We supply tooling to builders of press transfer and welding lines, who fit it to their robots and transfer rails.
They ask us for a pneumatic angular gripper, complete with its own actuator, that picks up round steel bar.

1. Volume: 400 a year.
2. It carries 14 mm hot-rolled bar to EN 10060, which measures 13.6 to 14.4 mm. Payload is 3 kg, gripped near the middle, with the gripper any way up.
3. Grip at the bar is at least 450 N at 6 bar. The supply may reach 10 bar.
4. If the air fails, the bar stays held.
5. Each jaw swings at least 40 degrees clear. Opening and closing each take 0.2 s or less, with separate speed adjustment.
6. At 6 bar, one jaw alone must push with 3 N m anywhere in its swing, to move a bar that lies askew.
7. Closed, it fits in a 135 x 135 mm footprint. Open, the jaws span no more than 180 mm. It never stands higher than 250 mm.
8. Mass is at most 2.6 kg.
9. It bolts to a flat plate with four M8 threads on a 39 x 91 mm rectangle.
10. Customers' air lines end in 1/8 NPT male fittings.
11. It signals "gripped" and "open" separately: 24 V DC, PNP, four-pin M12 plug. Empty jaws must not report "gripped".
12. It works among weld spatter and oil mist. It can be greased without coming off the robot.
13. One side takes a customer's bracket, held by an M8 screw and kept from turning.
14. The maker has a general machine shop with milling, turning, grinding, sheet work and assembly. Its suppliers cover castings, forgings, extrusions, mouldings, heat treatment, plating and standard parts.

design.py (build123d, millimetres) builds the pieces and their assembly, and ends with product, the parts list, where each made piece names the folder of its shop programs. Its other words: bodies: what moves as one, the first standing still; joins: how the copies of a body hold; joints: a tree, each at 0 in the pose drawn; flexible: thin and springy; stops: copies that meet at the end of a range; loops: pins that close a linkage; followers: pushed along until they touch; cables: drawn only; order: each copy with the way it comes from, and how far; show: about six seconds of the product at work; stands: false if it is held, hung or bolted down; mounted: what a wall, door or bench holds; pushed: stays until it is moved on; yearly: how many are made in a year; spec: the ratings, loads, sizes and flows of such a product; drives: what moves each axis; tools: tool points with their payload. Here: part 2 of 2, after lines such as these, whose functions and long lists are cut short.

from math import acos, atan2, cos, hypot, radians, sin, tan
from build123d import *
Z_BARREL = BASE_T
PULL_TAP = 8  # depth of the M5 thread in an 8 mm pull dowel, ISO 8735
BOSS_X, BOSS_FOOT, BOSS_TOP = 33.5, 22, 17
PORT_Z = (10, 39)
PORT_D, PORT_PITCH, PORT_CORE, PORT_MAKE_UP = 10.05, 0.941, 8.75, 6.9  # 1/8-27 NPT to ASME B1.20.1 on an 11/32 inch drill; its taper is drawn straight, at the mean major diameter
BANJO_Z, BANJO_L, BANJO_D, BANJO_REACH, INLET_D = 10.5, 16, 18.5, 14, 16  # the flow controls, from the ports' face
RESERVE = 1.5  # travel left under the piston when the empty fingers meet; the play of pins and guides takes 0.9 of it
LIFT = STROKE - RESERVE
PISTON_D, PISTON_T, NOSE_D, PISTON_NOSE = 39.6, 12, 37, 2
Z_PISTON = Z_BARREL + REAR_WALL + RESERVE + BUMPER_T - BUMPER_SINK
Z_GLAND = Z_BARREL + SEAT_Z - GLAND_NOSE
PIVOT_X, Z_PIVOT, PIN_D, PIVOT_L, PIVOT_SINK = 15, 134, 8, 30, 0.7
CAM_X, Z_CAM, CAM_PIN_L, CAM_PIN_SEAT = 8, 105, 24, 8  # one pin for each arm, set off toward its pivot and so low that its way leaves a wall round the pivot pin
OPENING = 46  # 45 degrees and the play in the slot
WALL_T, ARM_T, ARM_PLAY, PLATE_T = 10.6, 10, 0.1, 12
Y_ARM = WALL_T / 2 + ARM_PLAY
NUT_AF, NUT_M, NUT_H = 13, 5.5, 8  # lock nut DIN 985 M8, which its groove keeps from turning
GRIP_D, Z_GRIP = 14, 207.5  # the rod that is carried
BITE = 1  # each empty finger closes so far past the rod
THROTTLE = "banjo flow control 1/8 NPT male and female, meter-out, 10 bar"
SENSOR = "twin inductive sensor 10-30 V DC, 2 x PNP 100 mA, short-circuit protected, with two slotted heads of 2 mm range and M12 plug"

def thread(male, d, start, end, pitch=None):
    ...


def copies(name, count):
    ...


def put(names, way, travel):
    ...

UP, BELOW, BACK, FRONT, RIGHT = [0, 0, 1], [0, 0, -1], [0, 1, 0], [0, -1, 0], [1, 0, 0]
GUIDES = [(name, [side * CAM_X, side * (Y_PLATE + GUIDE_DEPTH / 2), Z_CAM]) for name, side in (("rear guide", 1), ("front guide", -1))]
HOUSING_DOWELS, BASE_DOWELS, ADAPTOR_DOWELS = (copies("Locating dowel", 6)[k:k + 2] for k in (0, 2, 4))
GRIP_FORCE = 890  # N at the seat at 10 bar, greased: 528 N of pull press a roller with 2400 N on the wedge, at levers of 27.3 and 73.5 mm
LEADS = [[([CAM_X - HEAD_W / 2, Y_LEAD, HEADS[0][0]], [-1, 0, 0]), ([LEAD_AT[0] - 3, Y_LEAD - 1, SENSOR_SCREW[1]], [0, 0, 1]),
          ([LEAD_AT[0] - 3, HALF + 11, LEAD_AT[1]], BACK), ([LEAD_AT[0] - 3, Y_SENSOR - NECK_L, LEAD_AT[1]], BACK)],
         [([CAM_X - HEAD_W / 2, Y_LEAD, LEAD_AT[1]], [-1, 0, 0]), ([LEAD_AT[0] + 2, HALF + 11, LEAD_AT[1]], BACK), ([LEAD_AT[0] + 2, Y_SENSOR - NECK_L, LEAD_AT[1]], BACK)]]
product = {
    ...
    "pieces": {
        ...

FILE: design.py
        "Plate screw": {"bought": "ISO4762 M5x45", "finish": "blackened steel"},
        "Cover screw": {"bought": "ISO10642 M5x12", "finish": "blackened steel"},
        "Piston screw": {"bought": "ISO7380 M8x16"},
        "Finger screw": {"bought": "ISO4762 M8x25", "finish": "zinc steel"},
        "Finger nut": {"bought": "nylon-insert lock nut DIN 985 M8, class 8", "material": "cold-heading steel C10C", "finish": "zinc steel", "grams": 5, "threads": [thread(False, 8, 0, NUT_H)]},
        "Housing screw": {"bought": "ISO4762 M5x70", "finish": "blackened steel"},
        "Sensor screw": {"bought": "ISO4762 M4x20", "finish": "blackened steel"},
        "Head screw": {"bought": "ISO4762 M3x8"},
        "Plate dowel": {"bought": "ISO2338 5x12", "finish": "blackened steel"},
        "Locating dowel": {"bought": "ISO2338 3x12"},
        "Pivot pin": {"bought": "hardened and ground pull dowel ISO 8735, 8 x 30, 60 HRC", "material": "bearing steel 100Cr6", "finish": "blackened steel", "grams": 10},
        "Cam pin": {"bought": "hardened and ground pull dowel ISO 8735, 8 x 24, 60 HRC", "material": "bearing steel 100Cr6", "finish": "steel", "grams": 8, "threads": [thread(False, 5, CAM_PIN_L, CAM_PIN_L - PULL_TAP)]},
        "Centring sleeve": {"bought": "hardened and ground centring sleeve 11 h6 x 8.5 x 6", "material": "bearing steel 100Cr6", "finish": "steel", "grams": 1.8},
        "Cover O-ring": {"bought": "ORING 38x2", "material": "rubber NBR"},
        "Piston O-ring": {"bought": "ORING 9x1.5", "material": "rubber NBR"},
        "Piston seal": {"bought": "polyurethane piston seal 40 x 33 x 2.4, 12 bar", "material": "TPU", "finish": "#2f6fb0 plastic", "grams": 1.2},
        "Rod seal": {"bought": "polyurethane rod seal 16 x 22 x 2.4, 12 bar", "material": "TPU", "finish": "#2f6fb0 plastic", "grams": 0.5},
        "Bumper": {"bought": "polyurethane snap-in cylinder bumper 16.5 x 26 x 3", "material": "TPU", "finish": "#d8c070 plastic", "grams": 1},
        "Magnet ring": {"bought": "split nitrile-bonded ferrite magnet ring 31 x 36.8 x 2.3", "material": "rubber NBR", "finish": "black rubber", "grams": 2.6},
        "Guide ring": {"bought": "split acetal piston guide ring 37 x 40 x 3.9", "material": "acetal (POM)", "finish": "white plastic", "grams": 1, "flexible": True},
        "Rod bush": {"bought": "PTFE-lined bronze plain bush 16 x 18 x 8", "material": "phosphor bronze", "finish": "bronze", "grams": 3.6},
        "Circlip": {"bought": "internal circlip DIN 472 42 x 1.75", "material": "spring steel", "finish": "blackened steel", "grams": 5.4, "flexible": True},
        "Flow control stem": {"bought": THROTTLE, "material": "brass C360", "finish": "#8f8c7c nickel", "grams": 30, "threads": [thread(True, PORT_D, 0, -PORT_MAKE_UP, PORT_PITCH)]},
        "Flow control banjo": {"bought": THROTTLE, "material": "PBT-GF30", "finish": "black plastic", "grams": 6},
        "Flow control block": {"bought": THROTTLE, "material": "PBT-GF30", "finish": "black plastic", "grams": 6},
        "Sensor": {"bought": SENSOR, "material": "PBT-GF30", "finish": "#2c2c30 plastic", "grams": 18},
        "Sensor swivel": {"bought": SENSOR, "material": "PBT-GF30", "finish": "#626466 plastic", "grams": 5},
        "Sensor plug": {"bought": SENSOR, "material": "brass C360", "finish": "#77756e nickel", "grams": 8},
        "Sensor head": {"bought": SENSOR, "material": "PBT-GF30", "finish": "#d8b020 plastic", "grams": 2},
    },
    "bodies": {
        "frame": ["Base plate-1"],
        "piston": ["Piston-1", "Piston seal-1", "Piston O-ring-1", "Magnet ring-1", "Guide ring-1", *copies("Bumper", 2), "Piston screw-1", "Piston rod-1",
                   "Rod end-1", *copies("Cam pin", 2), *copies("Roller", 2), "Sensor flag-1"],
        "rear guide": ["Guide block-1"],
        "front guide": ["Guide block-2"],
        "anvil jaw": ["Arm-1", "Centring sleeve-1", "Anvil finger-1", "Finger screw-1", "Finger nut-1"],
        "hook jaw": ["Arm-2", "Centring sleeve-2", "Hook finger-1", "Finger screw-2", "Finger nut-2"],
    },
    # Every screw without a lock nut, the rod end and the flag are set with thread lock, and the flow controls with sealant.
    # Bore, pivots, arm flanks, cam slots, rollers and guide blocks are greased. For fresh grease the side plates come off
    # while the gripper stays on its robot: the top cover's two screws and the four cross screws are reached from outside.
    "joins": [
        ["Rod bush-1", "Front cover-1", "press"], *[[pin, "Rod end-1", "press"] for pin in copies("Cam pin", 2)],
        *[[pin, "Head body-1", "press"] for pin in copies("Pivot pin", 2) + copies("Plate dowel", 2)],
        *[[pin, "Sensor plate-1", "press"] for pin in HOUSING_DOWELS],
        *[[pin, "Base plate-1", "press"] for pin in BASE_DOWELS],
        *[[pin, "Adaptor-1", "press"] for pin in ADAPTOR_DOWELS],
        *[[ring, "Piston-1", "snap"] for ring in copies("Bumper", 2)],
    ],
    "joints": [
        {"name": "stroke", "type": "slide", "on": "frame", "moves": "piston", "at": [0, 0, Z_PISTON], "axis": [0, 0, 1], "range": [-RESERVE, LIFT]},
        {"name": "anvil jaw", "type": "hinge", "on": "frame", "moves": "anvil jaw", "at": [PIVOT_X, Y_ARM + ARM_T / 2, Z_PIVOT], "axis": [0, 1, 0], "range": [0, OPENING]},
        {"name": "hook jaw", "type": "hinge", "on": "frame", "moves": "hook jaw", "at": [-PIVOT_X, -Y_ARM - ARM_T / 2, Z_PIVOT], "axis": [0, -1, 0], "range": [0, OPENING]},
        *[{"name": name, "type": "slide", "on": "frame", "moves": name, "at": at, "axis": [0, 0, 1], "range": [-RESERVE, LIFT]} for name, at in GUIDES],
    ],
    # Each guide block slides in its side plate's groove, and its cam pin passes through it.
    "loops": [{"between": [name, "piston"], "at": at, "axis": [0, 1, 0]} for name, at in GUIDES],
    "followers": [
        {"joint": "anvil jaw", "between": ["Arm-1", "Roller-1"], "pushed": True},
        {"joint": "hook jaw", "between": ["Arm-2", "Roller-2"], "pushed": True},
    ],
    # The wedge reaches from stroke -1.5 to 4.4. A 14 mm rod stops the jaws 0.8 degrees before the fingers meet, at stroke 4.1;
    # play and spring let the piston go on to about 2, which leaves 3.5 of stroke, or 0.3 at the cam, for tolerance and wear.
    # By calculation the wedge locks without air: its slope of 0.08 to 0.10 is under the friction of roller and guide, 0.13 when greased.
    # That margin is small, so a spring above the piston, not drawn yet, must be added before release.
    "stops": [
        {"joint": "hook jaw", "at": 0, "between": ["Hook finger-1", "Anvil finger-1"]},
        {"joint": "anvil jaw", "at": 0, "between": ["Anvil finger-1", "Hook finger-1"]},
        {"joint": "stroke", "at": -RESERVE, "between": ["Bumper-1", "Barrel-1"]},
        {"joint": "stroke", "at": LIFT, "between": ["Bumper-2", "Front cover-1"]},
    ],
    # The piston pulls 633 N at 6 bar and 1056 N at 10 bar on its rod side, which closes the jaws.
    "drives": [{"joint": "stroke", "by": ["Barrel-1", "Piston-1"], "rated": 633, "peak": 1056, "speed": 175}],
    "tools": [{"on": "Hook finger-1", "at": [0, 0, Z_GRIP], "payload_kg": 3}],
    # Air: 6 bar (10 at most) from a remote 5/2 valve; the lower port opens the jaws, the upper port closes them.
    # Electrics: one rail, 24 V DC at 0.25 A, from the line's controller to the M12 plug (1 plus, 3 minus, 4 gripped, 2 open).
    # Gripped is on from stroke 0.4 to 4.4, so it is off with the jaws empty or short of the wedge; open is on from stroke 15.
    # Each sensor head has its own two-core lead to the potted block. The stop circuit acts on the remote valve.
    "cables": [{"d": 1.6, "finish": "black rubber", "through": [["frame", at, way] for at, way in lead]} for lead in LEADS],
    "order": [
        {"group": "piston", "steps": [
            {"put": ["Piston-1"]}, put("Magnet ring-1", UP, 10), put("Guide ring-1", UP, 10), put("Piston seal-1", BELOW, 10), put("Piston O-ring-1", UP, 10),
            put("Piston rod-1", UP, 15), put("Piston screw-1", BELOW, 25), put("Bumper-1", BELOW, 10), put("Bumper-2", UP, 50)]},
        {"group": "front cover", "steps": [{"put": ["Front cover-1"]}, put("Rod seal-1", BELOW, 10), put("Rod bush-1", UP, 15), put("Cover O-ring-1", BELOW, 12)]},
        {"group": "head", "steps": [{"put": ["Head body-1"]}, put(["Pivot pin-1", "Plate dowel-1"], BACK, 35), put(["Pivot pin-2", "Plate dowel-2"], FRONT, 35)]},
        {"group": "sensor plate", "steps": [{"put": ["Sensor plate-1"]}, put(HOUSING_DOWELS, BACK, 15)]},
        {"group": "sensor", "steps": [
            {"put": ["Sensor housing-1"]}, put(["Sensor-1", "Sensor swivel-1", "Sensor plug-1"], BACK, 15), put("Sensor screw-1", BACK, 30),
            put(copies("Sensor head", 2), FRONT, 20), put(copies("Head screw", 2), FRONT, 25)]},
        {"group": "adaptor", "steps": [{"put": ["Adaptor-1"]}, put(ADAPTOR_DOWELS[0], BELOW, 15), put(ADAPTOR_DOWELS[1], UP, 15)]},
        {"group": "foot", "steps": [{"put": ["Base plate-1"]}, put(BASE_DOWELS, UP, 15)]},
        {"put": ["Barrel-1"]}, put("@piston", UP, 50), put("@front cover", UP, 30), put("Circlip-1", UP, 20),
        # A driver screws the rod end in from above, while a spanner holds the flats of the run-out piston rod; the rod then turns freely into line with the head.
        put("@adaptor", UP, 20), put("Rod end-1", UP, 20), put("@head", UP, 45), put("@foot", BELOW, 15), put(copies("Tie screw", 4), BELOW, 90),
        # Each cam pin is pressed to its floor against an anvil that backs the rod end through the opposite pocket.
        put("Cam pin-1", BACK, 35), put("Cam pin-2", FRONT, 35), put("Sensor flag-1", BACK, 20),
        put("Roller-2", FRONT, 30), put("Arm-2", FRONT, 30), put("Guide block-2", FRONT, 20), put("Side plate-1", FRONT, 20),
        put("Roller-1", BACK, 30), put("Arm-1", BACK, 30), put("Guide block-1", BACK, 20), put("@sensor plate", BACK, 20),
        put(copies("Plate screw", 2), BACK, 60), put("@sensor", BACK, 15), put(copies("Housing screw", 2), BACK, 75),
        put("Top cover-1", UP, 30), put(copies("Cover screw", 2), UP, 20),
        put("Centring sleeve-1", FRONT, 10), put("Anvil finger-1", FRONT, 25), put("Finger nut-1", FRONT, 15), put("Finger screw-1", BACK, 30),
        put("Centring sleeve-2", BACK, 10), put("Hook finger-1", BACK, 25), put("Finger nut-2", BACK, 15), put("Finger screw-2", FRONT, 30),
        put(["Flow control stem-1", "Flow control banjo-1"], RIGHT, 12), put(["Flow control stem-2", "Flow control block-1"], RIGHT, 12),
    ],
    "show": [{"move": {"stroke": LIFT}, "seconds": 3, "steady": True}, {"move": {"stroke": LIFT}, "seconds": 1}, {"move": {"stroke": 0}, "seconds": 3, "steady": True}],
    "stands": False,
    "mounted": ["Base plate-1"],
    "spec": {
        "grams": 2300,
        "size": [120, 120, 219],
        "volts": 24,
        "mates": [["Barrel-1", "1/8 NPT"]],
        # Each entry is in N mm, for one jaw loaded alone. At 6 bar the two jaws share 4.4 N m where they swing fastest, 3.5 after friction,
        # so that each has 1.8 N m there if both are loaded; on the wedge each has 39 N m, which is 530 N at the seat.
        "work": [{"drive": "stroke", "by": "fluid", "out": jaw, "travel": 44, "newtons": 3000, "rated": 633} for jaw in ("anvil jaw", "hook jaw")],
        "loads": [{"in": "Barrel-1", "bar": 10},
                  *[{"on": finger, "newtons": GRIP_FORCE, "way": [side, 0, 0], "at": [side * (GRIP_D / 2 - BITE), 0, Z_GRIP]} for finger, side in (("Anvil finger-1", 1), ("Hook finger-1", -1))]],
        "flows": [{"of": "air", "bar": 10, "in": [BOSS_X + BANJO_Z, BANJO_REACH - 2, Z_BARREL + port], "out": [NOSE_D / 2 - 3, 0, z], "bore": 2}
                  for port, z in zip(PORT_Z, (Z_PISTON - 0.7, Z_GLAND - 5))],
    },
}
